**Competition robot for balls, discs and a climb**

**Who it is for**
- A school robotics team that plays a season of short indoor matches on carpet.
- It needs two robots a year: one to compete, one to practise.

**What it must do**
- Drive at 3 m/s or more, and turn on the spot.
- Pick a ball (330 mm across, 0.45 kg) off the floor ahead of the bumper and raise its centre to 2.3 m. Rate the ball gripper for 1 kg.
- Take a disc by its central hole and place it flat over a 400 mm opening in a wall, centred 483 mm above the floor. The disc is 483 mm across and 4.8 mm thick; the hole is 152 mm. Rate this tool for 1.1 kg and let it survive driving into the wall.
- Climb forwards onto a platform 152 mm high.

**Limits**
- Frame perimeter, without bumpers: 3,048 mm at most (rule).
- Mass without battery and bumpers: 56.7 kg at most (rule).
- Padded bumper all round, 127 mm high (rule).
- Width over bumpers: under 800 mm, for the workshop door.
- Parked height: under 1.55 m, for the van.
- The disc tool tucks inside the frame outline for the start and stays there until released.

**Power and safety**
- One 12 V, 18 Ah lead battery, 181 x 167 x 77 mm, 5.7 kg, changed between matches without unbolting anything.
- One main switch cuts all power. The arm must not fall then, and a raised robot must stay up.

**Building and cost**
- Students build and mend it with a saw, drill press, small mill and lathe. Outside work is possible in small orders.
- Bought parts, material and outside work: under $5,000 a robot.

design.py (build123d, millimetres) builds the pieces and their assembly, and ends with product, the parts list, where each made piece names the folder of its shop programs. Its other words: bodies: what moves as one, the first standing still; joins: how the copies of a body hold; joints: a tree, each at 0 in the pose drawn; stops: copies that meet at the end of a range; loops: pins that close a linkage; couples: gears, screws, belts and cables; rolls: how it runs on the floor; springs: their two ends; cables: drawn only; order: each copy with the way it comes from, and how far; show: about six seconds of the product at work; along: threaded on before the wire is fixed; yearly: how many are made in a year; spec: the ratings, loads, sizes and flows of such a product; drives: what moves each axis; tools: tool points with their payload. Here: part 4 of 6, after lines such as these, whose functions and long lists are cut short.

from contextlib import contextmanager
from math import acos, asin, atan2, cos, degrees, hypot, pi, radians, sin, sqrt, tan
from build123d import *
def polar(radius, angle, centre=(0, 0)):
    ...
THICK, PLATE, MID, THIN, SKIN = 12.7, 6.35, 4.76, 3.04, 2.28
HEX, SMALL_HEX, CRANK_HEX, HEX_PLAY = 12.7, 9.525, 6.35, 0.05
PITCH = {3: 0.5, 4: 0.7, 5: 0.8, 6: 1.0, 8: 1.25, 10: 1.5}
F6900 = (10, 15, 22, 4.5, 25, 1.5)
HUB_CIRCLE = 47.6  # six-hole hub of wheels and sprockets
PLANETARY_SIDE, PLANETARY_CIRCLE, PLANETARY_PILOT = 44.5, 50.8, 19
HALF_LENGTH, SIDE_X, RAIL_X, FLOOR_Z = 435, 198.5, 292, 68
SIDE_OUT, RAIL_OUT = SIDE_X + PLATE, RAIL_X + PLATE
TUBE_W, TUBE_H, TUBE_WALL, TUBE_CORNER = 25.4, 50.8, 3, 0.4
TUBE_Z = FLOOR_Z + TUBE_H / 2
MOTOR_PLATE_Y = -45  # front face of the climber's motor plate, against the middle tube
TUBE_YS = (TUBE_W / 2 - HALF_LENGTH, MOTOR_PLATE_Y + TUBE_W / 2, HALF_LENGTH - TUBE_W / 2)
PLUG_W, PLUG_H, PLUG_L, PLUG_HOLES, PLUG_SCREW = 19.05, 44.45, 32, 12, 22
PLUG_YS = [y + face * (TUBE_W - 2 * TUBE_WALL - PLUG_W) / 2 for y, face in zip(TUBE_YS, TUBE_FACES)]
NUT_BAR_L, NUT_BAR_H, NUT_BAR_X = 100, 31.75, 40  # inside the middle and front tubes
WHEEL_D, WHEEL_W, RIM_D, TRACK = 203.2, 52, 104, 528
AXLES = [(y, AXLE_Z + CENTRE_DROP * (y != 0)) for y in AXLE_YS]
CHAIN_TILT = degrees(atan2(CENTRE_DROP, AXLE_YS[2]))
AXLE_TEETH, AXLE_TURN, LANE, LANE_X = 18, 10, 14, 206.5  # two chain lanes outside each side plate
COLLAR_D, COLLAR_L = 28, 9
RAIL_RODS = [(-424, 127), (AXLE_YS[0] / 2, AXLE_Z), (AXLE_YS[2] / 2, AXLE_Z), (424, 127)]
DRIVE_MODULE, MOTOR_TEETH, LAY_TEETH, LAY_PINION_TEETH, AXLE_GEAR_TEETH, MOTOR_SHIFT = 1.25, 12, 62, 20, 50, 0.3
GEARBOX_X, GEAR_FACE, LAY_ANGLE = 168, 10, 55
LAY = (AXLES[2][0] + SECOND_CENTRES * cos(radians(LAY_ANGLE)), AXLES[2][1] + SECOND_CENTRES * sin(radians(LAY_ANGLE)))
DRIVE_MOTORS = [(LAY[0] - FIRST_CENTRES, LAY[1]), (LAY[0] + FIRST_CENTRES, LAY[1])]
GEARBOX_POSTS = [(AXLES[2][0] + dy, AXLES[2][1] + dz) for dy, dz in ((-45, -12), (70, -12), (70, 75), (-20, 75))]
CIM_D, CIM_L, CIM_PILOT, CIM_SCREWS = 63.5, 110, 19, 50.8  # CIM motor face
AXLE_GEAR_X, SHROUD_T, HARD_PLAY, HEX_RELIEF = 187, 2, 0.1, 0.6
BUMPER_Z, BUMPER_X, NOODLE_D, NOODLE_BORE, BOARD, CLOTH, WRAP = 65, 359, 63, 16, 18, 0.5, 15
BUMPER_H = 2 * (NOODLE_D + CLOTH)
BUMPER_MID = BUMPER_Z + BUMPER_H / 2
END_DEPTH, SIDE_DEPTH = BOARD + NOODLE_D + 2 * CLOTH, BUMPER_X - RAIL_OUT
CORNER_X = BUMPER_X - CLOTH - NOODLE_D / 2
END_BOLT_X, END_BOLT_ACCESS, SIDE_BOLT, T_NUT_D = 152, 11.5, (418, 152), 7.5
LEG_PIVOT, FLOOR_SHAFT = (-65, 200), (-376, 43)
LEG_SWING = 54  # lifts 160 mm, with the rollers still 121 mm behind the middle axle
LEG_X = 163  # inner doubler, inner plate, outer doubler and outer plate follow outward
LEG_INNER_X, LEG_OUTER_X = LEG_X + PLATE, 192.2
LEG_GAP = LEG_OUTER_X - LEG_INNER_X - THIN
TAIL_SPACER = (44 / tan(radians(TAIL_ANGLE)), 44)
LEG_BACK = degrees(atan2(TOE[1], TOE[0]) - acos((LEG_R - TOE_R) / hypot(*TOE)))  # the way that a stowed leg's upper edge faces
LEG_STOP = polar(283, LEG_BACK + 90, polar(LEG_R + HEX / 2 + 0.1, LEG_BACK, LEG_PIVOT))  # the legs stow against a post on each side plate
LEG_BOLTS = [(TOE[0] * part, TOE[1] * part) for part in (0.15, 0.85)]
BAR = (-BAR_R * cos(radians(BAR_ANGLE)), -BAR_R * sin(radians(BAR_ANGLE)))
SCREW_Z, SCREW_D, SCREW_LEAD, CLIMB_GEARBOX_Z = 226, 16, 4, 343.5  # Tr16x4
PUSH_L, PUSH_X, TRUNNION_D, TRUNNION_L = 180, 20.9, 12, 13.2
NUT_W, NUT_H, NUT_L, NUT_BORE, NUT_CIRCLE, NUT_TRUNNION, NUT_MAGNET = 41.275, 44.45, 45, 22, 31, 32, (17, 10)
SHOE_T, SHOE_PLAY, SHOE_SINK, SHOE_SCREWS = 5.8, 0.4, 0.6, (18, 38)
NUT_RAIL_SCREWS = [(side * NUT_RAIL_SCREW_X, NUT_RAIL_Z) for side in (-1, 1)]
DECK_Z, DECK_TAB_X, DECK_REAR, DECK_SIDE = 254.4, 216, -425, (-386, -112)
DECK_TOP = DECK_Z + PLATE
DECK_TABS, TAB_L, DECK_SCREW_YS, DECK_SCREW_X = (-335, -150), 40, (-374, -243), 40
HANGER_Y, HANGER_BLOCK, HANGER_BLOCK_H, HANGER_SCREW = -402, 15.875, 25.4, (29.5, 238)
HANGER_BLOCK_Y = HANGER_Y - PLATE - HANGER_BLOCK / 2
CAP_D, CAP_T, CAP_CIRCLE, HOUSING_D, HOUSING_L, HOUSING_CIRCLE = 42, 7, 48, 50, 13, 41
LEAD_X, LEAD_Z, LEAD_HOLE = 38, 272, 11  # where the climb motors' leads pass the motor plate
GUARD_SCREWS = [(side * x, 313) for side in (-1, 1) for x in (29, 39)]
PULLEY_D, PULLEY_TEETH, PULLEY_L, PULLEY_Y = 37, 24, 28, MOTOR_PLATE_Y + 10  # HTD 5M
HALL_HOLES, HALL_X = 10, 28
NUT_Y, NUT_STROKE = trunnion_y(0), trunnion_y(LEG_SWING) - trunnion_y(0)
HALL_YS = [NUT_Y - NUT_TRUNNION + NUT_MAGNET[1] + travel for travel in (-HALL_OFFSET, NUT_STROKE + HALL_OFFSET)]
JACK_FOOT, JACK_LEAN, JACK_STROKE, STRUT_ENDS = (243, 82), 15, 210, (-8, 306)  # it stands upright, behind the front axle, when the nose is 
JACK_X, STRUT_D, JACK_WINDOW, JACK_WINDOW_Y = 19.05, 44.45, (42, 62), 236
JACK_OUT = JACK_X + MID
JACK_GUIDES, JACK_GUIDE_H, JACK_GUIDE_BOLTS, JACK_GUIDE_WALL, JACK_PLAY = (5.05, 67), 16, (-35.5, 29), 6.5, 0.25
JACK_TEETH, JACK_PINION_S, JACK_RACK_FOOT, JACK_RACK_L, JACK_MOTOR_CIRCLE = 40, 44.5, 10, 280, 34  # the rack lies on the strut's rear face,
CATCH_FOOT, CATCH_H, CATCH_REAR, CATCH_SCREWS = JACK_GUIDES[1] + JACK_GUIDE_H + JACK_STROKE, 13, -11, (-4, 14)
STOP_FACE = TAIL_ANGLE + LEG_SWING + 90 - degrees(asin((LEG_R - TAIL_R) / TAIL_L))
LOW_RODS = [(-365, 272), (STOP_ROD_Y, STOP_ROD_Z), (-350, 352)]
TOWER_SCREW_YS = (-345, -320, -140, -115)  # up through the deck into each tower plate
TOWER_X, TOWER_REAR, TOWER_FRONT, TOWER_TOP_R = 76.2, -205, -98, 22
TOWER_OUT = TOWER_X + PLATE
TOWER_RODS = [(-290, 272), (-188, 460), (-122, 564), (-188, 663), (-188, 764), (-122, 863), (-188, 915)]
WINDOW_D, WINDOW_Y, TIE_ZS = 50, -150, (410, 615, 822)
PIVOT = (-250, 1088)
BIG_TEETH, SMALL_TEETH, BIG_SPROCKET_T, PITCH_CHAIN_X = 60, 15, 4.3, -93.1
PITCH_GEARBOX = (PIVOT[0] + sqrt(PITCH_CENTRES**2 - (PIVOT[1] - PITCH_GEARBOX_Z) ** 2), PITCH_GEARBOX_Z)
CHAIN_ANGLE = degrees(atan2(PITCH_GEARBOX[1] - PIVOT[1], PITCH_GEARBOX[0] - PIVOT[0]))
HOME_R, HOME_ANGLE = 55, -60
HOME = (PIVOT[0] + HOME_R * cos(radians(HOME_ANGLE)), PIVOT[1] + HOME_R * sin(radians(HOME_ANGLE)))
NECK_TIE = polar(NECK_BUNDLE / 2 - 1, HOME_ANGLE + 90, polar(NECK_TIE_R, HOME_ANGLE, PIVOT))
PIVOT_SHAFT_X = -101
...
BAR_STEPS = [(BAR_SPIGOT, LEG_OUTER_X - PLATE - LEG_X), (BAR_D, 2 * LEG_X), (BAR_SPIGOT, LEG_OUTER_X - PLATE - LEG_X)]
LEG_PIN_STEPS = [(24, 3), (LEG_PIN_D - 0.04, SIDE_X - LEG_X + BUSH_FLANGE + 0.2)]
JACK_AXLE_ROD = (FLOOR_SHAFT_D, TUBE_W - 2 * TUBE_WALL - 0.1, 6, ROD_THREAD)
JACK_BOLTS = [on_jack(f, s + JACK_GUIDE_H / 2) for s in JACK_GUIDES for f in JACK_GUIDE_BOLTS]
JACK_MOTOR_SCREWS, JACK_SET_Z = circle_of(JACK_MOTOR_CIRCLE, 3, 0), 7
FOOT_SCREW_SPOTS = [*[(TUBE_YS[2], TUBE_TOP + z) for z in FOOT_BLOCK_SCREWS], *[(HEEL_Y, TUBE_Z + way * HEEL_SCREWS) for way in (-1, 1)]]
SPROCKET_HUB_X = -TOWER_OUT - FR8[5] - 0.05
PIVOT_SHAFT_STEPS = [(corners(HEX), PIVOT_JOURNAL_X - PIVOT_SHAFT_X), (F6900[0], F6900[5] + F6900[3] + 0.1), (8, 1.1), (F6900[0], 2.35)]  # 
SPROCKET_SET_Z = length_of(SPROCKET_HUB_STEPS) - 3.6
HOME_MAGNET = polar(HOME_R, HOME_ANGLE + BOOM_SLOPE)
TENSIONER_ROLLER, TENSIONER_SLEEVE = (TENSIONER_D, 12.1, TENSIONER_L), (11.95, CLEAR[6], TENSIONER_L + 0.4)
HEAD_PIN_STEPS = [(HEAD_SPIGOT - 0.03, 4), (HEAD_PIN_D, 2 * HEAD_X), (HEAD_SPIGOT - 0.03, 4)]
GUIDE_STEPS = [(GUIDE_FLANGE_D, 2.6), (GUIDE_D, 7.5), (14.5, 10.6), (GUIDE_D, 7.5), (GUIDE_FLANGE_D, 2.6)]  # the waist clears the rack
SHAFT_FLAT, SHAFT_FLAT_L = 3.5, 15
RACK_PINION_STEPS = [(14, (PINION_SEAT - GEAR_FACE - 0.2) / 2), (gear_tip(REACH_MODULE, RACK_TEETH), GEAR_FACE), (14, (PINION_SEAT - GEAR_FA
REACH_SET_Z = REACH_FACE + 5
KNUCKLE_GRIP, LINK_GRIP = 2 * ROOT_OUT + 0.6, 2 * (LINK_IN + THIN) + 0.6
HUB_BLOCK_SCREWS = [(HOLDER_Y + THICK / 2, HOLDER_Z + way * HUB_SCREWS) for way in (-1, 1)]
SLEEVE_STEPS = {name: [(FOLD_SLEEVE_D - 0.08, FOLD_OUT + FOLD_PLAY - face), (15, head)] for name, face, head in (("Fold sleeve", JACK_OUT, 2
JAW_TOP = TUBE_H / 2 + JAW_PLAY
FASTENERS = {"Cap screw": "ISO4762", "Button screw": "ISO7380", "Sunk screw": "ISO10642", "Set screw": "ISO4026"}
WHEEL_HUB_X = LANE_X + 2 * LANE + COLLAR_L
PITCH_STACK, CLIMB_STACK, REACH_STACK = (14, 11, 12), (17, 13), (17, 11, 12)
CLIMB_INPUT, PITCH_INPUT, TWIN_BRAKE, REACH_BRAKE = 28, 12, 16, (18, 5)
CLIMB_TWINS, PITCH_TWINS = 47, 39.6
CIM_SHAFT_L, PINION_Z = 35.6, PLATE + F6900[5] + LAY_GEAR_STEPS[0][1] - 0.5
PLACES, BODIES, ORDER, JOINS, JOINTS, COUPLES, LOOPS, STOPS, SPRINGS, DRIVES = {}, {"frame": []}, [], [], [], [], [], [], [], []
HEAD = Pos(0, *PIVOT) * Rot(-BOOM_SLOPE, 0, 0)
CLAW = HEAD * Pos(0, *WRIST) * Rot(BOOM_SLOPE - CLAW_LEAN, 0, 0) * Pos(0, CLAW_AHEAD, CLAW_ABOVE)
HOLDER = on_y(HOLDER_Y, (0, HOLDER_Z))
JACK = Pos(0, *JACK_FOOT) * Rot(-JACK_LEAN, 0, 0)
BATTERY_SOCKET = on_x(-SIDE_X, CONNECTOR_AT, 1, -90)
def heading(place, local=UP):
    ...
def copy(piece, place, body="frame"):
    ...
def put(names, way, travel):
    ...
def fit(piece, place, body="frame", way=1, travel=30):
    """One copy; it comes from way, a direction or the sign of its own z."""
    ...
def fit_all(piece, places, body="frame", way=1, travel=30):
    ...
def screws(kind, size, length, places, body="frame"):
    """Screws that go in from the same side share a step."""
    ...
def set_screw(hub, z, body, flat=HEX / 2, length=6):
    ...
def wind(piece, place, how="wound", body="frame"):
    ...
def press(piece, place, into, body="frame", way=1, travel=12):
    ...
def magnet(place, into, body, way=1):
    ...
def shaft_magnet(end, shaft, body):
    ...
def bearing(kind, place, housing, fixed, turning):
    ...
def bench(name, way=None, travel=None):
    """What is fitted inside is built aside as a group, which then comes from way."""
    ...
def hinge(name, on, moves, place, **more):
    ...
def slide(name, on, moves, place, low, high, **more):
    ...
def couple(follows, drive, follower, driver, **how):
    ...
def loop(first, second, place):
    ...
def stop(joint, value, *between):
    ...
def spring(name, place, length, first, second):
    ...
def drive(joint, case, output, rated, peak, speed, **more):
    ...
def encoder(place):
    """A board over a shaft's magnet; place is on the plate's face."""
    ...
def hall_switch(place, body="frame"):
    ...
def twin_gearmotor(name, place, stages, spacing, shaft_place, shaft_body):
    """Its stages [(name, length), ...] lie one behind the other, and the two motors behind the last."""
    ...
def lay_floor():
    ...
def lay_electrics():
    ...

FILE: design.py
def lay_climber_drive():
    rear_face, screw_axis, motor_axis = MOTOR_PLATE_Y - PLATE, (0, SCREW_Z), (0, CLIMB_GEARBOX_Z)
    with bench("motor plate", UP, 100):
        plate = fit("Motor plate", on_y(MOTOR_PLATE_Y))
        JOINS.extend([fit("Lead grommet", on_y(MOTOR_PLATE_Y, (side * LEAD_X, LEAD_Z), 1), travel=12), plate, "snap"] for side in SIDES)
        face = at((0, rear_face, CLIMB_GEARBOX_Z), FORE, (-1, 0, 1))
        case, shaft = twin_gearmotor("Climb", face, [("gearbox", sum(CLIMB_STACK)), ("brake", TWIN_BRAKE), ("twin input", CLIMB_INPUT)], CLIMB_TWINS, on_y(rear_face, motor_axis, 1), "climb pulley")
        screws("Button screw", 5, 16, [face * Pos(*spot, PLATE) for spot in circle_of(PLANETARY_CIRCLE, 2)])
        fit("Nut rail", Location(), way=AFT)
        screws("Button screw", 5, 16, [on_y(MOTOR_PLATE_Y, spot, 1) for spot in NUT_RAIL_SCREWS])
        thrust = on_y(MOTOR_PLATE_Y, screw_axis, 1)
        with bench("thrust bearing", FORE, 20):
            housing = fit("Thrust housing", thrust)
            rings = [copy("Thrust outer ring", thrust), copy("Thrust inner ring", thrust, "climb screw")]
            put(rings, AFT, 14)
            JOINS.append([rings[0], housing, "press"])
        screws("Cap screw", 4, 20, [thrust * Pos(*spot, HOUSING_L) for spot in circle_of(HOUSING_CIRCLE, 3, -90)])
    screws("Button screw", 6, 20, [on_y(rear_face, (side * NUT_BAR_X, TUBE_Z)) for side in SIDES])
    block = on_y(NUT_Y - NUT_TRUNNION, screw_axis)
    with bench("lead screw", AFT, 80):
        name = fit("Nut block", block, "climb nut")
        magnet(block * at((NUT_W / 2, NUT_MAGNET[0], -NUT_MAGNET[1]), RIGHT), name, "climb nut")
        for turn in (0, 180):
            shoe = Pos(0, NUT_Y - NUT_TRUNNION, SCREW_Z) * Rot(0, turn, 0) * Pos(0, 0, NUT_H / 2)
            fit("Nut shoe", shoe, "climb nut")
            screws("Sunk screw", 4, 12, [shoe * Pos(0, y, SHOE_T - SHOE_SINK) for y in SHOE_SCREWS], "climb nut")
        screw, nut = copy("Climb screw", thrust, "climb screw"), copy("Climb nut", block, "climb nut")
        put([screw, nut], AFT, 480)
        screws("Cap screw", 4, 12, [block * Pos(*spot, 6) for spot in circle_of(NUT_CIRCLE, 4, 45)], "climb nut")
    low = fit("Screw pulley", on_y(PULLEY_Y, screw_axis, 1), "climb screw", travel=50)
    fit("Lock nut M10", on_y(PULLEY_Y + PULLEY_L, screw_axis, 1), "climb screw", travel=16)
    high = fit("Gearbox pulley", on_y(PULLEY_Y, motor_axis, 1), "climb pulley", travel=40)
    fit("Large washer", on_y(PULLEY_Y + PULLEY_L, motor_axis, 1), "climb pulley", travel=5)
    screws("Button screw", 6, 12, [on_y(PULLEY_Y + PULLEY_L + 1.6, motor_axis, 1)], "climb pulley")
    belt = wind("Climb belt", on_y(PULLEY_Y + 18))  # it is endless, and slides on together with its two pulleys
    hinge("climb screw", "frame", "climb screw", thrust)
    hinge("climb pulley", "frame", "climb pulley", on_y(rear_face, motor_axis, 1))
    slide("climb nut", "frame", "climb nut", on_y(NUT_Y, screw_axis, 1), 0, NUT_STROKE)
    couple("climb screw", "climb nut", screw, nut, ratio=-360 / SCREW_LEAD, unit=True)
    couple("climb pulley", "climb screw", high, low, belt=belt)
    drive("climb", case, shaft, 140, 175, 55, brake=True)  # 2 x 0.2 N m at 40 A, limited to 50 A; 10:1, 4 mm lead, 74 mm of nut travel a radian at the least; the brake holds 370 N m without the screw's friction


def lay_legs():
    bar = (LEG_PIVOT[0] + BAR[0], LEG_PIVOT[1] + BAR[1])
    near = lambda spot: (LEG_PIVOT[0] + spot[0], LEG_PIVOT[1] + spot[1])
    push_turn = degrees(atan2(bar[1] - SCREW_Z, bar[0] - NUT_Y))
    fit("Cross bar", on_x(-length_of(BAR_STEPS) / 2, bar), "legs", travel=400)
    for side in SIDES:
        fit("Push link", sheet_x(side, PUSH_X, THICK, (NUT_Y, SCREW_Z), push_turn), "push links", (side, 0, 0), 190)
        pin = on_x(side * NUT_W / 2, (NUT_Y, SCREW_Z), side)
        fit("Trunnion", pin, "climb nut", travel=16)
        fit("Washer M8", pin * Pos(0, 0, TRUNNION_L), "climb nut", travel=5)
        screws("Button screw", 8, 25, [pin * Pos(0, 0, TRUNNION_L + 1.6)], "climb nut")
    fit("Floor shaft", on_x(-LEG_OUTER_X, FLOOR_SHAFT), "legs", travel=400)
    for side, hand in SIDES.items():
        out, face = (side, 0, 0), side * (LEG_OUTER_X + THIN)
        with bench(f"{hand} inner leg", out, 45):
            doubler = fit("Inner doubler", sheet_x(side, LEG_X, PLATE, LEG_PIVOT), "legs")
            fit("Inner leg plate", sheet_x(side, LEG_INNER_X, THIN, LEG_PIVOT), "legs", out)
            press("Leg bush", on_x(side * LEG_X, LEG_PIVOT, -side), doubler, "legs")
            fit("Tail spacer", on_x(side * (LEG_INNER_X + THIN), near(TAIL_SPACER), side), "legs")
            screws("Button screw", 5, 10, [on_x(side * LEG_INNER_X, near(TAIL_SPACER), -side)], "legs")
        fit("Floor roller", on_x(side * (LEG_INNER_X + THIN + 0.4), FLOOR_SHAFT, side), f"{hand} roller")
        hinge(f"{hand} roller", "legs", f"{hand} roller", on_x(side * (LEG_OUTER_X - LEG_GAP / 2), FLOOR_SHAFT))
        fit_all("Leg spacer", [on_x(side * (LEG_INNER_X + THIN), near(spot), side) for spot in LEG_BOLTS], "legs")
        with bench(f"{hand} outer leg", out, 30):
            doubler = fit("Outer doubler", sheet_x(side, LEG_OUTER_X - PLATE, PLATE, LEG_PIVOT), "legs")
            fit("Outer leg plate", sheet_x(side, LEG_OUTER_X, THIN, LEG_PIVOT), "legs", out)
            press("Leg bush", on_x(face, LEG_PIVOT, side), doubler, "legs")
        screws("Button screw", 4, 30, [on_x(face, near(spot), side) for spot in LEG_BOLTS], "legs")
        screws("Button screw", 5, 20, [on_x(face, bar, side)], "legs")
        screws("Button screw", 5, 10, [on_x(face, near(TAIL_SPACER), side)], "legs")
        screws("Button screw", 6, 16, [on_x(face, FLOOR_SHAFT, side)], "legs")
        fit("Leg pin", on_x(side * (SIDE_X - length_of(LEG_PIN_STEPS)), LEG_PIVOT, side), way=-1, travel=50)
    hinge("climb", "frame", "legs", on_x(0, LEG_PIVOT), range=[0, LEG_SWING])
    hinge("push links", "climb nut", "push links", on_x(0, (NUT_Y, SCREW_Z)))
    loop("push links", "legs", on_x(0, bar))


def lay_deck():
    with bench("deck", AFT, 14):
        fit("Deck", Pos(0, 0, DECK_Z))
        fit_all("Hanger block", [Pos(side * HANGER_SCREW[0], HANGER_BLOCK_Y, DECK_Z) for side in SIDES], way=-1)
        screws("Sunk screw", 5, 16, [Pos(side * HANGER_SCREW[0], HANGER_BLOCK_Y, DECK_TOP) for side in SIDES])
        hanger = fit("Hanger", on_y(HANGER_Y), way=-1)
        screws("Button screw", 5, 22, [on_y(HANGER_Y - PLATE - HANGER_BLOCK, (side * HANGER_SCREW[0], HANGER_SCREW[1])) for side in SIDES])
        cap = on_y(HANGER_Y - PLATE, (0, SCREW_Z))
        bearing("F6900", cap, hanger, "frame", "climb screw")
        fit("Screw cap", cap)
        screws("Cap screw", 3, 12, [cap * Pos(*spot, CAP_T) for spot in circle_of(CAP_CIRCLE, 3, 90)])
        for y in HALL_YS:
            hall_switch(at((HALL_X, y, DECK_Z), DOWN, FORE))
        lay_tower()
    screws("Button screw", 5, 16, [on_y(HANGER_Y - PLATE, spot) for spot in NUT_RAIL_SCREWS])
    screws("Sunk screw", 3, 12, [on_y(MOTOR_PLATE_Y, (side * DECK_SCREW_X, DECK_Z + PLATE / 2), 1) for side in SIDES])
    fit("Belt guard", on_y(MOTOR_PLATE_Y), way=-1, travel=60)
    put([copy("Tapping screw 2.9x16", on_y(MOTOR_PLATE_Y - PLATE, spot)) for spot in GUARD_SCREWS], AFT, 18)


def lay_tower():
    with bench("tower", UP, 160):
        left = fit("Left tower plate", sheet_x(-1, TOWER_X, PLATE))
        bearing("FR8", on_x(-TOWER_OUT, PIVOT, -1, -BOOM_SLOPE), left, "frame", "head")
        face = on_x(-TOWER_X, PITCH_GEARBOX, -1)
        stages = [("gearbox", sum(PITCH_STACK)), ("brake", TWIN_BRAKE), ("twin input", PITCH_INPUT)]
        case, shaft = twin_gearmotor("Pitch", face, stages, PITCH_TWINS, on_x(-TOWER_X, PITCH_GEARBOX, -1, SMALL_TURN), "pitch sprocket")
        screws("Sunk screw", 5, 16, [face * Pos(*spot, PLATE) for spot in circle_of(PLANETARY_CIRCLE, 2)])
        hall_switch(on_x(-TOWER_OUT, HOME, -1, HOME_ANGLE))
        fit_all("Tower rod", [on_x(-TOWER_X, spot, 1, 20) for spot in TOWER_RODS])
        rod = fit("Tower rod", on_x(-TOWER_X, REST, 1, 20))
        JOINS.append([pad := fit("Rest pad", on_x(0, REST, 1, 20), travel=TOWER_X + 20), rod, "glue"])
        right = fit("Right tower plate", sheet_x(1, TOWER_X, PLATE))
        bearing("F6900", on_x(TOWER_OUT, PIVOT), right, "frame", "head")
        screws("Sunk screw", 6, 20, [on_x(side * TOWER_OUT, spot, side) for side in SIDES for spot in (*TOWER_RODS, REST)])
        for side in SIDES:
            rods = fit_all("Low rod", [on_x(side * TOWER_OUT, spot, side, STOP_FACE - 30) for spot in LOW_RODS])
            screws("Sunk screw", 6, 20, [on_x(side * TOWER_X, spot, -side) for spot in LOW_RODS])
    screws("Sunk screw", 4, 20, [at((side * (TOWER_X + PLATE / 2), y, DECK_Z), DOWN) for side in SIDES for y in TOWER_SCREW_YS])
    stop("climb", LEG_SWING, "Outer leg plate-2", rods[1])
    stop("pitch", PITCH_RANGE[0], "Boom-1", pad)
    hinge("pitch sprocket", "frame", "pitch sprocket", on_x(-TOWER_X, PITCH_GEARBOX))
    drive("pitch", case, shaft, 66, 120, 180, brake=True)  # 2 x 0.11 N m at 21 A, limited to 38 A; 100:1, chain 4:1; the brake holds 128 N m


def lay_side(side, hand):
    out, inward = (side, 0, 0), (-side, 0, 0)
    wheels, lay = [f"{hand} {name} wheel" for name in ("rear", "middle", "front")], f"{hand} lay shaft"
    lay_turn = in_mesh(AXLE_TURN, AXLE_GEAR_TEETH, LAY_PINION_TEETH, LAY_ANGLE)
    axle_at = lambda x, k, way=side: on_x(side * x, AXLES[k], way, AXLE_TURN)
    lay_at = lambda x, way=side: on_x(side * x, LAY, way, lay_turn)
    with bench(f"{hand} side", out, 170):
        plate = fit(f"{hand.title()} side plate", sheet_x(side, SIDE_X, PLATE))
        for k in range(3):
            bearing("FR8", axle_at(SIDE_OUT, k), plate, "frame", wheels[k])
        bearing("F6900", lay_at(SIDE_X, -side), plate, "frame", lay)
        fit_all("Rail rod", [on_x(side * SIDE_OUT, spot, side) for spot in RAIL_RODS])
        screws("Sunk screw", 6, 20, [on_x(side * SIDE_X, spot, -side) for spot in RAIL_RODS])
        fit_all("Gearbox post", [on_x(side * SIDE_X, spot, -side) for spot in GEARBOX_POSTS])
        post = fit("Leg stop", on_x(side * SIDE_X, LEG_STOP, -side, LEG_BACK - 30))
        screws("Sunk screw", 6, 20, [on_x(side * SIDE_OUT, spot, side) for spot in (*GEARBOX_POSTS, LEG_STOP)])
        if side < 0:
            stop("climb", 0, "Outer leg plate-1", post)
            fit("Battery socket", BATTERY_SOCKET)
            screws("Cap screw", 3, 10, [on_x(EAR - SIDE_X, spot) for spot in SOCKET_SCREWS])
        fit("Front axle", axle_at(AXLE_GEAR_X + 0.2, 2), wheels[2])
        axle_gear = fit("Axle gear", axle_at(AXLE_GEAR_X, 2), wheels[2], inward)
        fit("Large washer", axle_at(AXLE_GEAR_X, 2, -side), wheels[2], travel=5)
        screws("Button screw", 6, 12, [axle_at(AXLE_GEAR_X - 1.6, 2, -side)], wheels[2])
        shaft_x, gear_x = GEARBOX_X + F6900[5] + 0.1 - LAY_SHAFT_STEPS[0][1], GEARBOX_X + F6900[5] + 0.1
        shaft = fit("Lay shaft", lay_at(shaft_x), lay, inward)
        shaft_magnet(lay_at(shaft_x, -side), shaft, lay)
        lay_pinion = fit("Lay pinion", lay_at(gear_x + length_of(LAY_GEAR_STEPS)), lay, inward, 50)
        lay_gear = fit("Lay gear", lay_at(gear_x), lay, inward, 40)
        fit("Gear shroud", sheet_x(side, SIDE_X - SHROUD_W, SHROUD_W), way=inward, travel=40)
        with bench(f"{hand} motors", inward, 40):
            plate = fit(f"{hand.title()} gearbox plate", sheet_x(side, GEARBOX_X - PLATE, PLATE))
            bearing("F6900", lay_at(GEARBOX_X), plate, "frame", lay)
            for spot, direction, name in zip(DRIVE_MOTORS, (180, 0), (f"{hand} rear motor", f"{hand} front motor")):
                face = on_x(side * (GEARBOX_X - PLATE), spot, side, 90)
                rotor = on_x(side * (GEARBOX_X - PLATE), spot, side, in_mesh(lay_turn, LAY_TEETH, MOTOR_TEETH, direction))
                case, output = copy("Drive motor", face), copy("Drive motor shaft", rotor, name)
                put([case, output], inward, 40)
                screws("Button screw", 5, 12, [face * Pos(*hole, PLATE) for hole in circle_of(CIM_SCREWS, 2)])
                pinion = press("Motor pinion", rotor * Pos(0, 0, PINION_Z), output, name, travel=30)
                hinge(name, "frame", name, on_x(side * (GEARBOX_X - PLATE), spot))
                couple(name, lay, pinion, lay_gear, ratio=-LAY_TEETH / MOTOR_TEETH)
            encoder(on_x(side * (GEARBOX_X - PLATE), LAY, -side))
        screws("Button screw", 6, 20, [on_x(side * (GEARBOX_X - PLATE), spot, -side) for spot in GEARBOX_POSTS])
    plugs = [(y, TUBE_Z + way * PLUG_HOLES) for y in PLUG_YS for way in (-1, 1)]
    screws("Sunk screw", 6, 20, [on_x(side * SIDE_OUT, spot, side) for spot in (*plugs, *LOW_RODS)])
    screws("Sunk screw", 3, 12, [on_x(side * SIDE_OUT, (y, DECK_Z + PLATE / 2), side) for y in DECK_SCREW_YS])
    screws("Button screw", 8, 20, [on_x(side * SIDE_OUT, LEG_PIVOT, side)])
    sprockets = {}
    for k, wheel in enumerate(wheels):
        if k < 2:
            fit("Axle", axle_at(SIDE_X + 0.2, k), wheel)
        for lane in range(2):  # the inner lane joins the middle and front axles, the outer the rear and middle
            if k + lane in (1, 2):
                sprockets[k, lane] = fit("Axle sprocket", axle_at(LANE_X + (lane + 0.5) * LANE, k), wheel, travel=100)
            else:
                fit("Axle spacer", axle_at(LANE_X + lane * LANE, k), wheel, travel=100)
        fit("Collar", collar := axle_at(LANE_X + 2 * LANE, k), wheel, travel=70)
        set_screw(collar, COLLAR_L / 2, wheel)
        hinge(wheel, "frame", wheel, on_x(side * TRACK / 2, AXLES[k]))
    for lane in range(2):
        chain = wind("Drive chain", on_x(side * (LANE_X + (lane + 0.5) * LANE), AXLES[1], 1 - 2 * lane, (CHAIN_TILT, 180 - CHAIN_TILT)[lane]))
        couple(wheels[1 - lane], wheels[2 - lane], sprockets[1 - lane, lane], sprockets[2 - lane, lane], belt=chain)
    for k, wheel in enumerate(wheels):
        put([copy("Wheel hub", axle_at(WHEEL_HUB_X, k), wheel), tyre := copy("Tyre", axle_at(TRACK / 2, k), wheel)], out, 70)
        WHEELS.append([wheel, tyre])
    with bench(f"{hand} rail", out, 20):
        rail = fit("Outer rail", on_x(side * RAIL_X, (0, 0), side, 90 - 90 * side))
        for k in range(3):
            bearing("FR8", axle_at(RAIL_X, k, -side), rail, "frame", wheels[k])
    screws("Sunk screw", 6, 20, [on_x(side * RAIL_OUT, spot, side) for spot in RAIL_RODS])
    hinge(lay, "frame", lay, on_x(side * AXLE_GEAR_X, LAY))
    couple(lay, wheels[2], lay_pinion, axle_gear, ratio=-AXLE_GEAR_TEETH / LAY_PINION_TEETH)
    drive(wheels[2], case, output, 17, 26, 2470)  # 2 x 0.7 N m at 40 A, limited to 60 A; 12.9:1; one of the two motors is named for both

def lay_jack():
    foot, faces = Pos(0, TUBE_YS[2], TUBE_TOP), lambda spots: [on_x(side * JACK_OUT, spot, side) for side in SIDES for spot in spots]
    pinion_at = lambda x, way=1: JACK * on_x(x, JACK_PINION, way, on_rack(JACK_RACK_FOOT + RACK_PLAIN - JACK_PINION_S, JACK_TEETH))
    fit("Upright foot", foot)
    screws("Cap screw", 8, 80, [foot * Pos(0, 0, FOOT_BLOCK_H)])
    with bench("jack", UP, 160):
        fit("Left jack plate", sheet_x(-1, JACK_X, MID))
        face = JACK * on_x(-JACK_OUT, JACK_PINION)
        case, shaft = copy("Jack gearmotor", face), copy("Jack shaft", pinion_at(-JACK_OUT), "jack pinion")
        put([case, shaft], LEFT, 55)
        screws("Sunk screw", 4, 12, [face * Pos(*spot, MID) for spot in JACK_MOTOR_SCREWS])
        pinion = fit("Jack pinion", pinion_at(0.3 - JACK_X), "jack pinion", travel=50)
        set_screw(pinion_at(0.3 - JACK_X), JACK_SET_Z, "jack pinion", SMALL_HEX / 2, 4)
        with bench("strut", RIGHT, 60):
            fit("Jack strut", JACK, "jack")
            rack = fit("Jack rack", place := JACK * at((0, -STRUT_D / 2, JACK_RACK_FOOT), AFT, RIGHT), "jack")
            screws("Sunk screw", 3, 10, [place * Pos(0, s, RACK_H) for s in rack_holes(JACK_RACK_L)], "jack")
            for side, name in zip(SIDES, ("Left jack catch", "Jack catch")):
                catch = fit(name, JACK * sheet_x(side, TUBE_W / 2, THIN), "jack", side)
                screws("Sunk screw", 3, 10, [JACK * on_x(side * (TUBE_W / 2 + THIN), (f, CATCH_FOOT + CATCH_H / 2), side) for f in CATCH_SCREWS], "jack")
            upper, lower = [fit("Jack guide", JACK * Pos(0, 0, s), way=-1, travel=s + 30) for s in reversed(JACK_GUIDES)]
            with bench("jack roller", heading(JACK, DOWN), 30):
                fit("Jack axle", JACK * on_x(-JACK_AXLE_ROD[1] / 2), "jack")
                fit("Floor roller", JACK * on_x(-length_of(FLOOR_ROLLER_STEPS) / 2), "jack roller")
            heads = screws("Cap screw", 6, 10, [JACK * on_x(side * TUBE_W / 2, (0, 0), side) for side in SIDES], "jack")
        fit("Camera", Pos(0, *CAMERA), way=RIGHT)
        fit_all("Jack post", [on_x(-JACK_X, spot) for spot in (FOLD_PIVOTS[1], FOLD_STOP)])
        with bench("right jack plate", RIGHT, 20):
            plate = fit("Right jack plate", sheet_x(1, JACK_X, MID))
            bearing("F688", pinion_at(JACK_X, -1), plate, "frame", "jack pinion")
        screws("Sunk screw", 4, 50, [on_x(JACK_OUT, spot) for spot in JACK_BOLTS])
        screws("Sunk screw", 4, 12, faces([CAMERA]))
    screws("Sunk screw", 5, 16, faces(FOOT_SCREW_SPOTS))
    slide("jack", "frame", "jack", JACK * at((0, 0, JACK_PINION_S), DOWN), 0, JACK_STROKE)
    hinge("jack roller", "jack", "jack roller", JACK * on_x(0))
    hinge("jack pinion", "frame", "jack pinion", JACK * on_x(0, JACK_PINION))
    couple("jack pinion", "jack", pinion, rack, ratio=-degrees(2 / (REACH_MODULE * JACK_TEETH)))
    stop("jack", 0, heads[0], lower)
    stop("jack", JACK_STROKE, catch, upper)
    drive("jack", case, shaft, 600, 1100, 49)  # 12 N m, limited to 22, on a 40 mm pinion; the nose weighs 400 N


def upright_faces(spots):
    return [on_x(side * (UPRIGHT_X + MID), spot, side) for side in SIDES for spot in spots]


def lay_uprights():
    bodies = ("front links", "rear links")
    link_at = lambda side, k: sheet_x(side, FOLD_X, MID, FOLD_PIVOTS[k], 90 - FOLD_LEAN)
    seats = lambda face, spots: [on_x(side * face, spot, side) for side in SIDES for spot in spots]
    links = []
    with bench("uprights", UP, 100):
        fit("Upright", sheet_x(-1, UPRIGHT_X, MID), "holder")
        for name, spot in zip(("Rung", "Orange rung", "Rung", "Rung"), (*RUNGS, CATCH_RUNG)):
            fit(name, on_x(-UPRIGHT_X, spot), "holder")
        fit("Upright", sheet_x(1, UPRIGHT_X, MID), "holder")
        screws("Button screw", 3, 12, upright_faces([*RUNGS, CATCH_RUNG]), "holder")
        for k, body in enumerate(bodies):
            rod = on_link(k, FOLD_HOLES[1 - k])
            with bench(body, DOWN, 40):
                links.append(fit("Fold link", link_at(-1, k), body))
                fit("Link rod", on_x(-FOLD_X, rod), body)
                with bench(f"{body}, right", RIGHT, 20):
                    fit("Fold link", link_at(1, k), body)
                    fit("Spring post", on_x(FOLD_OUT, SPRING_POSTS[k]), body)
                    screws("Button screw", 5, 16, [on_x(FOLD_X, SPRING_POSTS[k], -1)], body)
                screws("Button screw", 5, 16, seats(FOLD_OUT, [rod]), body)
        fit_all("Link sleeve", upright_faces(FOLD_TOPS), "holder", travel=10)
        screws("Button screw", 6, 20, seats(UPRIGHT_X + MID + length_of(SLEEVE_STEPS["Link sleeve"]), FOLD_TOPS), "holder")
        fit_all("Lock nut M6", [on_x(side * UPRIGHT_X, spot, -side) for side in SIDES for spot in FOLD_TOPS], "holder", travel=10)
    fit_all("Fold spacer", seats(JACK_OUT + 0.05, FOLD_PIVOTS), way=AFT, travel=25)
    buffers = fit_all("Fold buffer", seats(JACK_OUT + 0.2, [FOLD_STOP]), travel=15)
    fit_all("Fold sleeve", seats(JACK_OUT, [*FOLD_PIVOTS, FOLD_STOP]), travel=15)
    screws("Button screw", 6, 30, seats(JACK_OUT + length_of(SLEEVE_STEPS["Fold sleeve"]), [*FOLD_PIVOTS, FOLD_STOP]))
    slant = degrees(atan2(SPRING_SPAN[1], SPRING_SPAN[0]))
    place = at((FOLD_SPRING_X, *polar(SPRING_POST_D / 2, slant, SPRING_POSTS[0])), (0, *polar(1, slant)), RIGHT)
    spring(fit("Fold spring", place, bodies[0], RIGHT), place, FOLD_SPRING["fitted_length"], *bodies)
    hinge("fold", "frame", bodies[0], on_x(0, FOLD_PIVOTS[0]), range=[0, FOLD_SWING])
    hinge("rear links", "frame", bodies[1], on_x(0, FOLD_PIVOTS[1]))
    hinge("holder", bodies[0], "holder", on_x(0, FOLD_TOPS[0]))
    loop(bodies[1], "holder", on_x(0, FOLD_TOPS[1]))
    stop("fold", 0, links[1], buffers[0])
    stop("fold", FOLD_SWING, links[0], buffers[0])


def lay_holder():
    crank = HOLDER * Pos(0, 0, CRANK_FACE - CRANK_HUB) * Rot(0, 0, CRANK_ANGLE)
    with bench("disc holder", UP, 60):
        fit("Jaw tube", HOLDER, "holder")
        with bench("crank", RIGHT, 180):
            fit("Crank", crank, "crank")
            for side, hand in SIDES.items():
                turned_half = HOLDER * Rot(0, 0, 90 - 90 * side)
                pin = turned_half * Pos(*CRANK_PIN, CRANK_FACE)
                link = pin * Pos(0, 0, -(SHOULDER_L + THIN) / 2) * Rot(0, 0, degrees(atan2(-CRANK_PIN[1], JAW_PIN_X - CRANK_PIN[0])))
                fit("Jaw link", link, f"{hand} jaw link", -1)
                fit("Shoulder screw", pin * Rot(180, 0, 0), "crank", travel=14)
                fit("Thin nut M4", pin * Pos(0, 0, CRANK_T), "crank", travel=5)
                hinge(f"{hand} jaw link", "crank", f"{hand} jaw link", pin)
                loop(f"{hand} jaw link", f"{hand} jaw", HOLDER * Pos(side * JAW_PIN_X, 0, CRANK_FACE))
        with bench("disc motor", FORE, 30):
            fit("Hub block", HOLDER, "holder")
            face = HOLDER * Pos(0, 0, -HUB_FLOOR)
            case, shaft = copy("Disc gearmotor", face, "holder"), copy("Disc shaft", face * Rot(0, 0, CRANK_ANGLE), "crank")
            put([case, shaft], FORE, 40)
            screws("Sunk screw", 3, 16, [HOLDER * Pos(*spot, HUB_BOSS) for spot in SERVO_HOLES], "holder")
        fit("Washer M4", HOLDER * Pos(0, 0, CRANK_FACE + CRANK_T), "crank", travel=8)
        screws("Button screw", 4, 8, [HOLDER * Pos(0, 0, CRANK_FACE + CRANK_T + 0.8)], "crank")
    screws("Button screw", 4, 12, upright_faces(HUB_BLOCK_SCREWS), "holder")
    for side, hand in SIDES.items():
        body, pin = f"{hand} jaw", HOLDER * Pos(side * JAW_PIN_X, 0, JAW_WEB)
        with bench(body, (side, 0, 0), 80):
            jaw = fit(f"{hand.title()} jaw", HOLDER, body)
            press("Insert M4", pin, jaw, body)  # the knurled inserts are set with heat
            with bench(f"{hand} hook", FORE, 10):
                hook = fit(f"{hand.title()} hook", HOLDER, body)
                for size, (x, y) in HOOK_SCREWS.items():
                    press(f"Insert M{size}", HOLDER * Pos(side * x, y, -JAW_PLAY), hook, body)
            for size, (x, y) in HOOK_SCREWS.items():
                screws("Button screw", size, 30, [HOLDER * Pos(side * x, y, TUBE_W)], body)
            cap = fit("Jaw cap", HOLDER * at((0, JAW_TOP + THIN * (side > 0), 0), (0, -side, 0), (side, 0, 0)), body, UP)
            put([copy("Tapping screw 2.9x9.5", HOLDER * at((side * x, JAW_TOP + THIN, z), FORE), body) for x, z in JAW_CAP_SCREWS], UP, 12)
            JOINS.append([fit("Jaw buffer", HOLDER * at((side * (JAW_X - 22), JAW_TOP + THIN, 3), FORE, RIGHT), body), cap, "glue"])
        fit("Shoulder screw", pin, body, travel=22)
        fit("Tapping screw 2.9x6.5", HOLDER * Pos(side * JAW_STOP_X, 0, TUBE_W), "holder", travel=10)
        slide(body, "holder", body, HOLDER * at((side * JAW_STOP_X, 0, TUBE_W / 2), (side, 0, 0)), 0, JAW_STROKE)
    hinge("crank", "holder", "crank", on_y(HOLDER_Y - CRANK_FACE, (0, HOLDER_Z), 1), range=[0, CRANK_SWING])
    drive("crank", case, shaft, 1.6, 4.9, 300)  # 50 N on each jaw, and more toward dead centre


def lay_head():
    pinion_turn = on_rack(RACK_REAR + RACK_PLAIN - RACK_PINION[0], RACK_TEETH) - 90
    motor_turn = in_mesh(pinion_turn, REACH_TEETH, REACH_PINION_TEETH, REACH_ANGLE)
    pinion_at = lambda x, way=1: HEAD * on_x(x, RACK_PINION, way, pinion_turn)
    fore, aft = heading(HEAD, FORE), heading(HEAD, AFT)
    with bench("head", UP, 120):
        right = fit("Right head plate", HEAD * sheet_x(1, HEAD_X, PLATE), "head")
        bearing("F688", pinion_at(HEAD_X, -1), right, "head", "rack pinion")
        face = HEAD * on_x(HEAD_OUT, REACH_GEARBOX, -1, 45)
        case, shaft = copy("Reach gearbox", face, "head"), copy("Reach shaft", HEAD * on_x(HEAD_OUT, REACH_GEARBOX, -1, motor_turn), "reach pinion")
        back = face * Pos(0, 0, -sum(REACH_STACK))
        put([case, shaft, copy("Reach brake", back, "head"), copy("Reach motor", back * Pos(0, 0, -sum(REACH_BRAKE)) * Rot(0, 0, 110), "head")], RIGHT, 70)
        screws("Sunk screw", 5, 16, [face * Pos(*spot, PLATE) for spot in circle_of(PLANETARY_CIRCLE, 2)], "head")
        hall_switch(HEAD * on_x(HEAD_OUT, REACH_SWITCH), "head")
        fit_all("Head pin", [HEAD * on_x(length_of(HEAD_PIN_STEPS) / 2, spot, -1) for spot in HEAD_PINS], "head")
        screws("Button screw", 4, 16, [HEAD * on_x(HEAD_OUT, spot) for spot in HEAD_PINS], "head")
        rollers = [fit("Guide roller", HEAD * on_x(-length_of(GUIDE_STEPS) / 2, spot), f"guide {k + 1}", LEFT, 40) for k, spot in enumerate(GUIDES)]
        screws("Cap screw", 4, 50, [HEAD * on_x(HEAD_OUT, spot) for spot in NOSE_BOLTS], "head")
        nose = fit("Nose block", HEAD, "head", LEFT, 50)
        with bench("head hub", LEFT, 40):
            hub = fit("Head hub", HEAD * on_x(-HEAD_X), "head")
            for spot in HUB_DOWELS:
                press("Hub dowel", HEAD * on_x(-DOWEL[1] / 2, spot), hub, "head", travel=DOWEL[1])
        screws("Button screw", 5, 16, [HEAD * on_x(HEAD_OUT, spot) for spot in HUB_BOLTS], "head")
        with bench("boom", fore, 800):
            boom = fit("Boom", HEAD * Pos(0, 0, BOOM_W), "boom")
            rack = fit("Rack", HEAD * Pos(0, RACK_REAR, BOOM_TOP), "boom")
            screws("Sunk screw", 3, 10, [HEAD * Pos(0, RACK_REAR + u, BOOM_TOP + RACK_H) for u in rack_holes(RACK_L)], "boom")
            for u in REACH_MAGNETS:
                magnet(HEAD * on_x(BOOM / 2, (u, REACH_SWITCH[1])), boom, "boom")
            fit("Boom stop", HEAD * Pos(0, BOOM_STOP_U, BOOM_TOP), "boom")
            screws("Cap screw", 5, 30, [HEAD * Pos(0, BOOM_STOP_U + u, BOOM_TOP + BOOM_STOP[2]) for u in BOOM_STOP_SCREWS], "boom")
            inner_buffer = fit("Post buffer", HEAD * on_y(BOOM_STOP_U - BOOM_STOP[1] / 2, (0, BOOM_TOP + BOOM_BUFFER)), "boom", travel=12)
            fit("Cord post", HEAD * Pos(0, CORD_POST_U, 0), "boom")
            screws("Button screw", 4, 10, [HEAD * Pos(0, CORD_POST_U + u, BOOM_TOP + CORD_POST[2]) for u in CORD_POST_SCREWS], "boom")
            fit_all("Cord rod", [HEAD * on_y(CORD_POST_U - COIL_ROD_L, (0, w), 1) for w in COIL_WS], "boom", -1)
            screws("Button screw", 4, 20, [HEAD * on_y(CORD_POST_U + CORD_POST[1], (0, w), 1) for w in COIL_WS], "boom")
            coils = [HEAD * at((0, CORD_POST_U - COIL_L, w), FORE, UP) for w in COIL_WS]
            put(cords := [copy("Coiled cord", place, "boom") for place in coils], aft, COIL_ROD_L + 10)
        fit("Pinion shaft", pinion_at(REACH_GEAR_X), "rack pinion", LEFT)
        pinion = fit("Rack pinion", pinion_at(-length_of(RACK_PINION_STEPS) / 2), "rack pinion", LEFT, 60)
        with bench("left head plate", LEFT, 30):
            left = fit("Left head plate", HEAD * sheet_x(-1, HEAD_X, PLATE), "head")
            bearing("F688", pinion_at(-HEAD_X), left, "head", "rack pinion")
            bearing("F688", HEAD * on_x(-HEAD_X, REACH_GEARBOX), left, "head", "reach pinion")
        screws("Button screw", 4, 16, [HEAD * on_x(-HEAD_OUT, spot, -1) for spot in HEAD_PINS], "head")
        screws("Button screw", 5, 16, [HEAD * on_x(-HEAD_OUT, spot, -1) for spot in HUB_BOLTS], "head")
        fit_all("Lock nut M4", [HEAD * on_x(-HEAD_OUT, spot, -1) for spot in NOSE_BOLTS], "head", travel=10)
        gear = fit("Reach gear", pinion_at(REACH_GEAR_X), "rack pinion", LEFT)
        set_screw(pinion_at(REACH_GEAR_X), REACH_SET_Z, "rack pinion", SHAFT_FLAT)
        small = fit("Reach pinion", place := HEAD * on_x(REACH_GEAR_X, REACH_GEARBOX, 1, motor_turn), "reach pinion", LEFT)
        set_screw(place, REACH_SET_Z, "reach pinion", SHAFT_FLAT, 4)
        with bench("tail", aft, 20):
            fit("Tail block", HEAD * on_y(BOOM_REAR + THICK), "boom")
            for side in SIDES:
                fit("Stop post", place := HEAD * on_y(BOOM_REAR + THICK, (side * POST_X, POST_W), 1), "boom")
                screws("Button screw", 6, 25, [HEAD * on_y(BOOM_REAR, (side * POST_X, POST_W))], "boom")
                buffer = fit("Post buffer", place * Pos(0, 0, POST_L), "boom", travel=12)
        screws("Sunk screw", 4, 40, [HEAD * Pos(0, BOOM_REAR + THICK / 2, TAIL_BLOCK_TOP)], "boom")
    for cord, place in zip(cords, coils):
        spring(cord, place, COIL_L, "head", "boom")
    fit("Collar", collar := HEAD * on_x(-HEAD_OUT - COLLAR_L, (0, 0), 1, 180), "head", DOWN)
    with bench("pivot shaft", LEFT, 200):
        pivot = fit("Pivot shaft", place := HEAD * on_x(PIVOT_SHAFT_X), "head")
        shaft_magnet(place * Pos(0, 0, length_of(PIVOT_SHAFT_STEPS)), pivot, "head")
        fit("Sprocket hub", boss := HEAD * on_x(SPROCKET_HUB_X, (0, 0), -1), "head")
        set_screw(boss, SPROCKET_SET_Z, "head")
        outside = PITCH_CHAIN_X - BIG_SPROCKET_T / 2
        big = fit("Big sprocket", HEAD * on_x(outside), "head", LEFT)
        magnet(HEAD * on_x(outside + BIG_SPROCKET_T, HOME_MAGNET), big, "head", -1)
        screws("Button screw", 5, 10, [HEAD * on_x(outside, spot, -1) for spot in circle_of(HUB_CIRCLE, 6)], "head")
    clip = HEAD * on_x(PIVOT_SHAFT_X + length_of(PIVOT_SHAFT_STEPS[:2]) + 0.05)
    JOINS.append([fit("Pivot clip", clip, "head", heading(clip, LEFT), 15), pivot, "snap"])
    screws("Cap screw", 5, 25, [HEAD * on_y(HUB_US[0], (side * HUB_PINCH[0], HUB_PINCH[1])) for side in SIDES], "head")
    JOINS.append([hub, pivot, "clamp"])
    set_screw(collar, COLLAR_L / 2, "head")
    encoder(on_x(TOWER_OUT, PIVOT, 1, 90))
    sprocket = fit("Small sprocket", place := on_x(PITCH_CHAIN_X, PITCH_GEARBOX, -1, SMALL_TURN), "pitch sprocket", travel=45)
    set_screw(place, 8, "pitch sprocket")
    chain = wind("Pitch chain", on_x(PITCH_CHAIN_X, PIVOT, 1, CHAIN_ANGLE))
    fit("Tensioner sleeve", place := on_x(-TOWER_OUT, TENSIONER, -1))
    fit("Tensioner", place * Pos(0, 0, 0.2), "tensioner")
    outside, inside = place * Pos(0, 0, TENSIONER_SLEEVE[2]), on_x(-TOWER_X, TENSIONER)
    fit("Large washer", outside, travel=10)
    screws("Button screw", 6, 35, [outside * Pos(0, 0, 1.6)])
    fit("Large washer", inside, travel=12)
    fit("Lock nut M6", inside * Pos(0, 0, 1.6), travel=12)
    hinge("tensioner", "frame", "tensioner", place)
    hinge("pitch", "frame", "head", on_x(0, PIVOT), range=list(PITCH_RANGE))  # while the holder carries a disc, the controller keeps it at 0 or above
    slide("reach", "head", "boom", HEAD * on_y(0, (0, BOOM_W), 1), REACH_IN, REACH_OUT)
    hinge("rack pinion", "head", "rack pinion", HEAD * on_x(0, RACK_PINION))
    hinge("reach pinion", "head", "reach pinion", HEAD * on_x(HEAD_OUT, REACH_GEARBOX))
    for k, (roller, spot) in enumerate(zip(rollers, GUIDES)):
        hinge(f"guide {k + 1}", "head", f"guide {k + 1}", HEAD * on_x(0, spot))
        couple(f"guide {k + 1}", "reach", roller, boom, friction=True)  # only the two rollers that carry the boom turn with it
    couple("pitch sprocket", "pitch", sprocket, big, belt=chain)
    couple("rack pinion", "reach", pinion, rack, ratio=degrees(2 / (REACH_MODULE * RACK_TEETH)))
    couple("reach pinion", "rack pinion", small, gear, ratio=-REACH_TEETH / REACH_PINION_TEETH)
    stop("reach", REACH_IN, inner_buffer, nose)
    stop("reach", REACH_OUT, buffer, pivot)
    drive("reach", case, shaft, 360, 480, 500, brake=True)  # 0.15 N m at 30 A, limited to 40 A; 9:1 and 4:1, 24 mm pinion; the brake holds 450 N


def pinned(piece, grip, place, body):
    """A headed pin across a finger's plane, and its clip."""
    pin = fit(piece, place * at((0, 0, grip / 2 + 1.5), DOWN), body, -1, grip + 4)
    clip = place * at((0, 0, -grip / 2 - 0.05), DOWN, (-1, 0, 0))
    JOINS.append([fit("Pin clip", clip, body, heading(clip, LEFT), 8), pin, "snap"])


def lay_claw():
    fit("Boom plug", HEAD * Pos(0, BOOM_FRONT, BOOM_W - BOOM / 2 + BOOM_WALL), "boom", heading(HEAD, FORE), BOOM_PLUG_L + 5)
    axis = HEAD * on_x(0, WRIST)
    case, shaft = copy("Wrist gearmotor", axis, "boom"), copy("Wrist shaft", CLAW * on_x(0, (-CLAW_AHEAD, -CLAW_ABOVE)), "claw")
    put([case, shaft], heading(HEAD), 30)
    screws("Button screw", 6, 35, [HEAD * at((0, u, BOOM_W - BOOM / 2), DOWN) for u in WRIST_BOLTS], "boom")
    hinge("wrist", "boom", "claw", axis, range=[-130, 0])  # before the claw tips right over, the controller moves the boom clear of the disc holder
    drive("wrist", case, shaft, 12, 22, 140)
    foot, flange = CLAW * Pos(0, 0, FOOT_TOP - THICK), CLAW * Pos(0, 0, -THICK / 2)
    hall_switch(HEAD * on_x(-BOOM / 2, WRIST_SWITCH, -1), "boom")
    neck = fit("Neck plate", CLAW * sheet_x(-1, NECK_X, MID), "claw", LEFT)
    magnet(CLAW * on_x(-NECK_X - MID, NECK_MAGNET, -1), neck, "claw")
    with bench("claw", RIGHT, 200):
        block = fit("Neck foot", foot, "claw")
        case, screw = copy("Claw gearmotor", foot, "claw"), copy("Claw screw", foot, "claw screw")
        put([case, screw], heading(CLAW, DOWN), 180)
        screws("Sunk screw", 3, 20, [foot * Pos(*spot, THICK) for spot in CLAW_MOTOR_HOLES], "claw")
        with bench("spider", heading(CLAW), 50):
            fit("Spider", flange, "spider")
            nut = fit("Claw nut", flange, "spider", -1)
            heads = screws("Cap screw", 3, 10, [flange * at((*spot, -3.5), DOWN) for spot in circle_of(CLAW_NUT_CIRCLE, 2, 90)], "spider")
        palm = fit("Palm", CLAW * Pos(0, 0, PALM_BOTTOM), "claw")
        for k, angle in enumerate(FINGER_ANGLES):
            plane, body, links = CLAW * Rot(0, 0, angle) * on_y(0), f"finger {k + 1}", f"finger links {k + 1}"
            with bench(body, heading(plane, RIGHT), 40):
                fit("Finger root", plane * Pos(0, 0, -ROOT_OUT), body)
                finger = fit("Finger", plane * Pos(0, 0, -PLATE / 2), body)
                JOINS.append([fit("Finger pad", plane * Pos(0, 0, -PAD_W / 2), body), finger, "glue"])
                fit("Root spacer", plane * Pos(*OUTER_PIN, -PLATE / 2), body)
                fit("Finger root", plane * Pos(0, 0, PLATE / 2), body)
                screws("Button screw", 4, 16, [plane * Pos(*spot, ROOT_OUT) for spot in FINGER_BOLTS], body)
                fit_all("Lock nut M4", [plane * at((*spot, -ROOT_OUT), DOWN) for spot in FINGER_BOLTS], body, travel=8)
            pinned("Knuckle pin", KNUCKLE_GRIP, plane * Pos(*KNUCKLE), "claw")
            slant = Rot(0, 0, degrees(atan2(OUTER_PIN[1] - HUB_PIN[1], OUTER_PIN[0] - HUB_PIN[0])))
            for z, way in ((LINK_IN, 1), (-LINK_IN - THIN, -1)):
                fit("Claw link", plane * Pos(*HUB_PIN, z) * slant, links, way, 10)
            pinned("Link pin", LINK_GRIP, plane * Pos(*HUB_PIN), "spider")
            pinned("Link pin", LINK_GRIP, plane * Pos(*OUTER_PIN), body)
            hinge(body, "claw", body, plane * at((*KNUCKLE, 0), DOWN))
            hinge(links, "spider", links, plane * Pos(*HUB_PIN))
            loop(links, body, plane * Pos(*OUTER_PIN))
    fit("Neck plate", CLAW * sheet_x(1, NECK_X, MID), "claw", RIGHT, 200)
    spots = [*[(b, FOOT_TOP - THICK / 2) for b in FOOT_SCREWS], *[(0, a) for a in PALM_SCREWS]]
    screws("Button screw", 4, 12, [CLAW * on_x(side * (NECK_X + MID), spot, side) for side in SIDES for spot in spots], "claw")
    slide("claw", "claw", "spider", CLAW * at((0, 0, 0), DOWN), 0, CLAW_STROKE)
    hinge("claw screw", "claw", "claw screw", foot)
    couple("claw screw", "claw", screw, nut, ratio=360 / 8, unit=True)
    stop("claw", 0, nut, palm)
    stop("claw", CLAW_STROKE, heads[0], block)
    drive("claw", case, screw, 140, 450, 90)  # 0.3 N m on an 8 mm lead


def lay_battery():
    tray = Pos(0, BATTERY_Y, FLOOR_Z)
    battery = fit("Battery", tray * Pos(0, 0, TRAY_T + MAT_T), travel=340)
    strap = wind("Battery strap", tray, "threaded")
    JOINS.extend([strap, held, "tie"] for held in ("Battery tray-1", battery))
    fit("Battery plug", BATTERY_SOCKET * Pos(0, CONNECTOR[1] - CONNECTOR_LAP, 0), way=FORE, travel=CONNECTOR_LAP + 2)


def lay_ties():
    def tie(piece, place, held, body="frame"):
        JOINS.append([wind(piece, place, "tied", body), held, "tie"])

    for side, hand in SIDES.items():
        for z in TIE_ZS:
            tie(f"{hand.title()} tower tie", at((side * (TOWER_X + PLATE / 2), WINDOW_Y + WINDOW_D / 2, z), UP, FORE), f"{hand.title()} tower plate-1")
        tie("Neck tie", at((side * CORD_ON_TOWER, *NECK_TIE), (0, *polar(side, HOME_ANGLE + 180)), (0, *polar(1, HOME_ANGLE + 90))), f"{hand.title()} tower plate-1")
        tie("Pivot tie", on_x(side * PIVOT_TIE_X, PIVOT), "Pivot shaft-1", "head")
    for name, (x, y) in (*[("Pan tie", spot) for spot in PAN_TIES], ("Lead tie", PLUS_TIE)):
        tie(name, on_y(y, (x, LEAD_ON_PAN)), "Belly pan-1")
    tie("Upright tie", at((CORD_ON_UPRIGHT, *UPRIGHT_TIE), FORE, UP), "Upright-1", "holder")
    for height in LINK_TIES:
        tie("Link tie", at((CORD_ON_LINK, *on_link(0, height)), (0, *polar(1, 90 - FOLD_LEAN)), RIGHT), "Fold link-1", "front links")
    tie("Wrist tie", HEAD * on_y(WRIST[0] - 90, (0, WRIST[1])), "Wrist gearmotor-1", "boom")


def lay_bumper(kind, place, t_nuts, foams):
    with bench(f"bumper {len(PLACES.get('T-nut', [])) // 2 + 1}", heading(place, AFT), 100):
        board = fit(f"{kind} board", place)
        for spot in t_nuts:
            press("T-nut", place * on_y(-CLOTH - BOARD, spot), board, travel=22)  # its prongs bite into the plywood
        for piece, spot in foams:
            JOINS.append([fit(piece, place * spot, way=heading(place, AFT), travel=70), board, "glue"])
        wind(f"{kind} cover", place)
        rows = [(x, way * (BUMPER_H / 2 - 8)) for x in (-260, 0, 260) for way in (-1, 1) if x or way > 0]
        put([copy("Staple", place * on_y(0, spot, 1)) for spot in rows], heading(place, FORE), 10)

def lay_bumpers():
    rolls = lambda depth: [at((0, CLOTH + NOODLE_D / 2 - depth, way * NOODLE_D / 2), RIGHT, DOWN) for way in (-1, 1)]
    for side in SIDES:
        lay_bumper("Side", Pos(side * RAIL_OUT, 0, BUMPER_MID) * Rot(0, 0, 90 * side), SIDE_T_NUTS, [("Side foam", spot) for spot in rolls(SIDE_DEPTH)])
        screws("Button screw", 6, 20, [on_x(side * RAIL_X, (way * SIDE_BOLT[0], SIDE_BOLT[1]), -side) for way in (-1, 1)])
    for end in (-1, 1):
        posts = [("Corner foam", Pos(side * CORNER_X, CLOTH + NOODLE_D / 2 - END_DEPTH, 0)) for side in SIDES]
        lay_bumper("End", Pos(0, end * HALF_LENGTH, BUMPER_MID) * Rot(0, 0, 90 + 90 * end), END_T_NUTS, [*[("End foam", spot) for spot in rolls(END_DEPTH)], *posts])
        bolts = [copy("Button screw M6x20", on_y(end * (HALF_LENGTH - TUBE_WALL), (side * END_BOLT_X, TUBE_Z), -end)) for side in SIDES]
        ORDER.append({"put": bolts, "path": [[0, -80 if end > 0 else 44, 0], [0, 0, -100]]})  # from below, past the pan


WHEELS = []
lay_floor()
lay_electrics()
lay_climber_drive()
lay_legs()
lay_deck()
lay_jack()
lay_uprights()
lay_side(-1, "left")
lay_side(1, "right")
lay_holder()
lay_head()
lay_claw()
lay_ties()
lay_battery()
lay_bumpers()


def copies(name, piece):
    return [place * piece for place in PLACES[name]]


# ================================================================ product
AL, AL7075, STEEL, ACETAL = "aluminium 6061-T6", "aluminium 7075-T6", "steel C45", "acetal (POM)"
MADE = {
    (AL, "white paint"): [
        "Left side plate", "Right side plate", "Outer rail", "Belly pan", "Deck", "Motor plate", "Hanger", "Hanger block", "Inner leg plate", "Outer leg plate", "Inner doubler",
        "Outer doubler", "Push link", "Left tower plate", "Right tower plate", "Tail block", "Neck plate", "Finger root", "Finger",
        "Claw link", "Upright", "Fold link", "Jaw tube", "Jaw cap", "Left jack plate", "Right jack plate"],
    (AL, "aluminium"): [
        "Rear tube", "Middle tube", "Front tube", "Tube plug", "Nut bar", "Boom plug", "Low rod", "Tower rod", "Gearbox post", "Left gearbox plate", "Right gearbox plate", "Axle spacer",
        "Leg spacer", "Tail spacer", "Floor shaft", "Nut block", "Nut rail", "Thrust housing", "Head pin", "Neck foot", "Root spacer", "Upright foot", "Jaw link",
        "Breaker riser", "Lamp riser", "Jack strut", "Jack axle", "Jack catch", "Left jack catch", "Jack post", "Jack heel", "Link rod", "Boom stop", "Cord rod"],
    (AL, "#55554f anodised aluminium"): ["Boom", "Rail rod", "Collar", "Palm", "Spider"],
    (AL, "#f0e6a0 anodised aluminium"): ["Hub block", "Crank", "Rung"],
    (AL7075, "white paint"): ["Left head plate", "Right head plate"],
    (AL7075, "#55554f anodised aluminium"): ["Sprocket hub", "Head hub"],
    (AL7075, "black anodised aluminium"): ["Big sprocket", "Lay gear", "Reach gear"],
    (STEEL, "blackened steel"): ["Axle", "Front axle", "Lay shaft", "Leg pin", "Trunnion", "Pinion shaft", "Rack pinion", "Reach pinion", "Rack",
                                 "Jack rack", "Jack pinion", "Fold sleeve", "Link sleeve", "Spring post", "Tensioner sleeve"],
    ("spring steel", "steel"): ["Fold spring"],
    ("case-hardening steel 16MnCr5", "blackened steel"): ["Lay pinion", "Axle gear"],
    ("alloy steel 42CrMo4", "zinc steel"): ["Pivot shaft", "Cross bar"],
    ("stainless steel 303", "stainless steel"): ["Knuckle pin", "Link pin"],
    (ACETAL, "white plastic"): ["Floor roller", "Guide roller", "Nut shoe", "Tensioner", "Fold spacer"],
    ("PETG", "white plastic"): ["Screw cap", "Belt guard", "Gear shroud"],
    ("PA12", "#b4f5aa plastic"): ["Left jaw", "Right jaw", "Left hook", "Right hook"],
    ("PA12", "white plastic"): ["Jack guide", "Nose block", "Cord post"],
    ("rubber CR", "black rubber"): ["Finger pad", "Jaw buffer", "Battery mat"],
    ("aluminium 5052-H32", "aluminium"): ["Battery tray"],
    ("PC", "clear"): ["Board cover"],
    ("plywood", "plywood"): ["End board", "Side board"],
    ("foam", "#3c8ce6 foam"): ["End foam", "Corner foam", "Side foam"],
    ("fabric", "#1018f5 fabric"): ["End cover", "Side cover"],
    ("FR4", "green plastic"): ["Encoder board"],
}
PIECES = {name: {"folder": name.lower().replace(" ", "_"), "material": material, "finish": finish} for (material, finish), names in MADE.items() for name in names}
PIECES["Stop post"], PIECES["Leg stop"] = PIECES["Rail rod"], PIECES["Gearbox post"]
PIECES["Orange rung"] = {**PIECES["Rung"], "finish": "#d2822d anodised aluminium"}
PIECES.update({name: {"bought": f"{FASTENERS[kind]} {name.split()[-1]}"} for name in PLACES for kind in FASTENERS if name.startswith(f"{kind} M")})


def bought(sold_as, *pieces):
    """Each piece of a unit: its name, material, finish, grams and threads."""
    for name, material, finish, grams, *threads in pieces:
        PIECES[name] = {"bought": sold_as, "material": material, "finish": finish, "grams": grams, **({"threads": threads} if threads else {})}


def thread(size, start, end, male=False):
    return {"male": male, "d": size, "pitch": PITCH[size], "from": list(start), "to": list(end)}


def face_threads(size, spots, depth):
    return [thread(size, (*spot, 0), (*spot, -depth)) for spot in spots]


for name, standard in {
    "Lock nut M4": "ISO10511 M4", "Lock nut M6": "ISO7040 M6", "Lock nut M10": "ISO7040 M10", "Thin nut M4": "ISO4035 M4", "Washer M4": "ISO7089 M4", "Washer M8": "ISO7089 M8",
    "Pin clip": "DIN6799 4", "Pivot clip": "DIN6799 8", "Insert M3": "INSERT M3x4", "Insert M4": "INSERT M4x6", "Magnet": "MAGNET 6x3", "Hub dowel": "ISO2338 6x40",
    "Thrust outer ring": "BEARING 6201", "Thrust inner ring": "BEARING 6201", **{name: f"TAPPING {name.split()[-1]}" for name in PLACES if name.startswith("Tapping")},
}.items():
    PIECES[name] = {"bought": standard}
for kind, sold_as, grams in (("FR8", "flanged ball bearing FR8ZZ, 12.7 hex bore", 24), ("F6900", "flanged ball bearing F6900ZZ", 11), ("F688", "flanged ball bearing F688ZZ", 4)):
    bought(sold_as, (f"{kind} outer ring", "steel", "steel", 0.7 * grams), (f"{kind} inner ring", "steel", "steel", 0.3 * grams))
PLANETARY_THREADS = face_threads(5, circle_of(PLANETARY_CIRCLE, 2), 11)
CLIMB_SHAFT = (PULLEY_Y - MOTOR_PLATE_Y + PLATE, PULLEY_Y - MOTOR_PLATE_Y + PLATE + PULLEY_L - 0.2, 13)
CLIMB_SCREW_END = PULLEY_Y - MOTOR_PLATE_Y + PULLEY_L
LAMP_THREAD = {"male": False, "d": 22, "pitch": 1, "from": [0, 0, 0], "to": [0, 0, 4]}
GREY, DARK, CAN = "#c3cdd2 paint", "#55554f paint", "#eeeadc paint"
bought("washer ISO 7093 M6", ("Large washer", "steel", "zinc steel", 3))
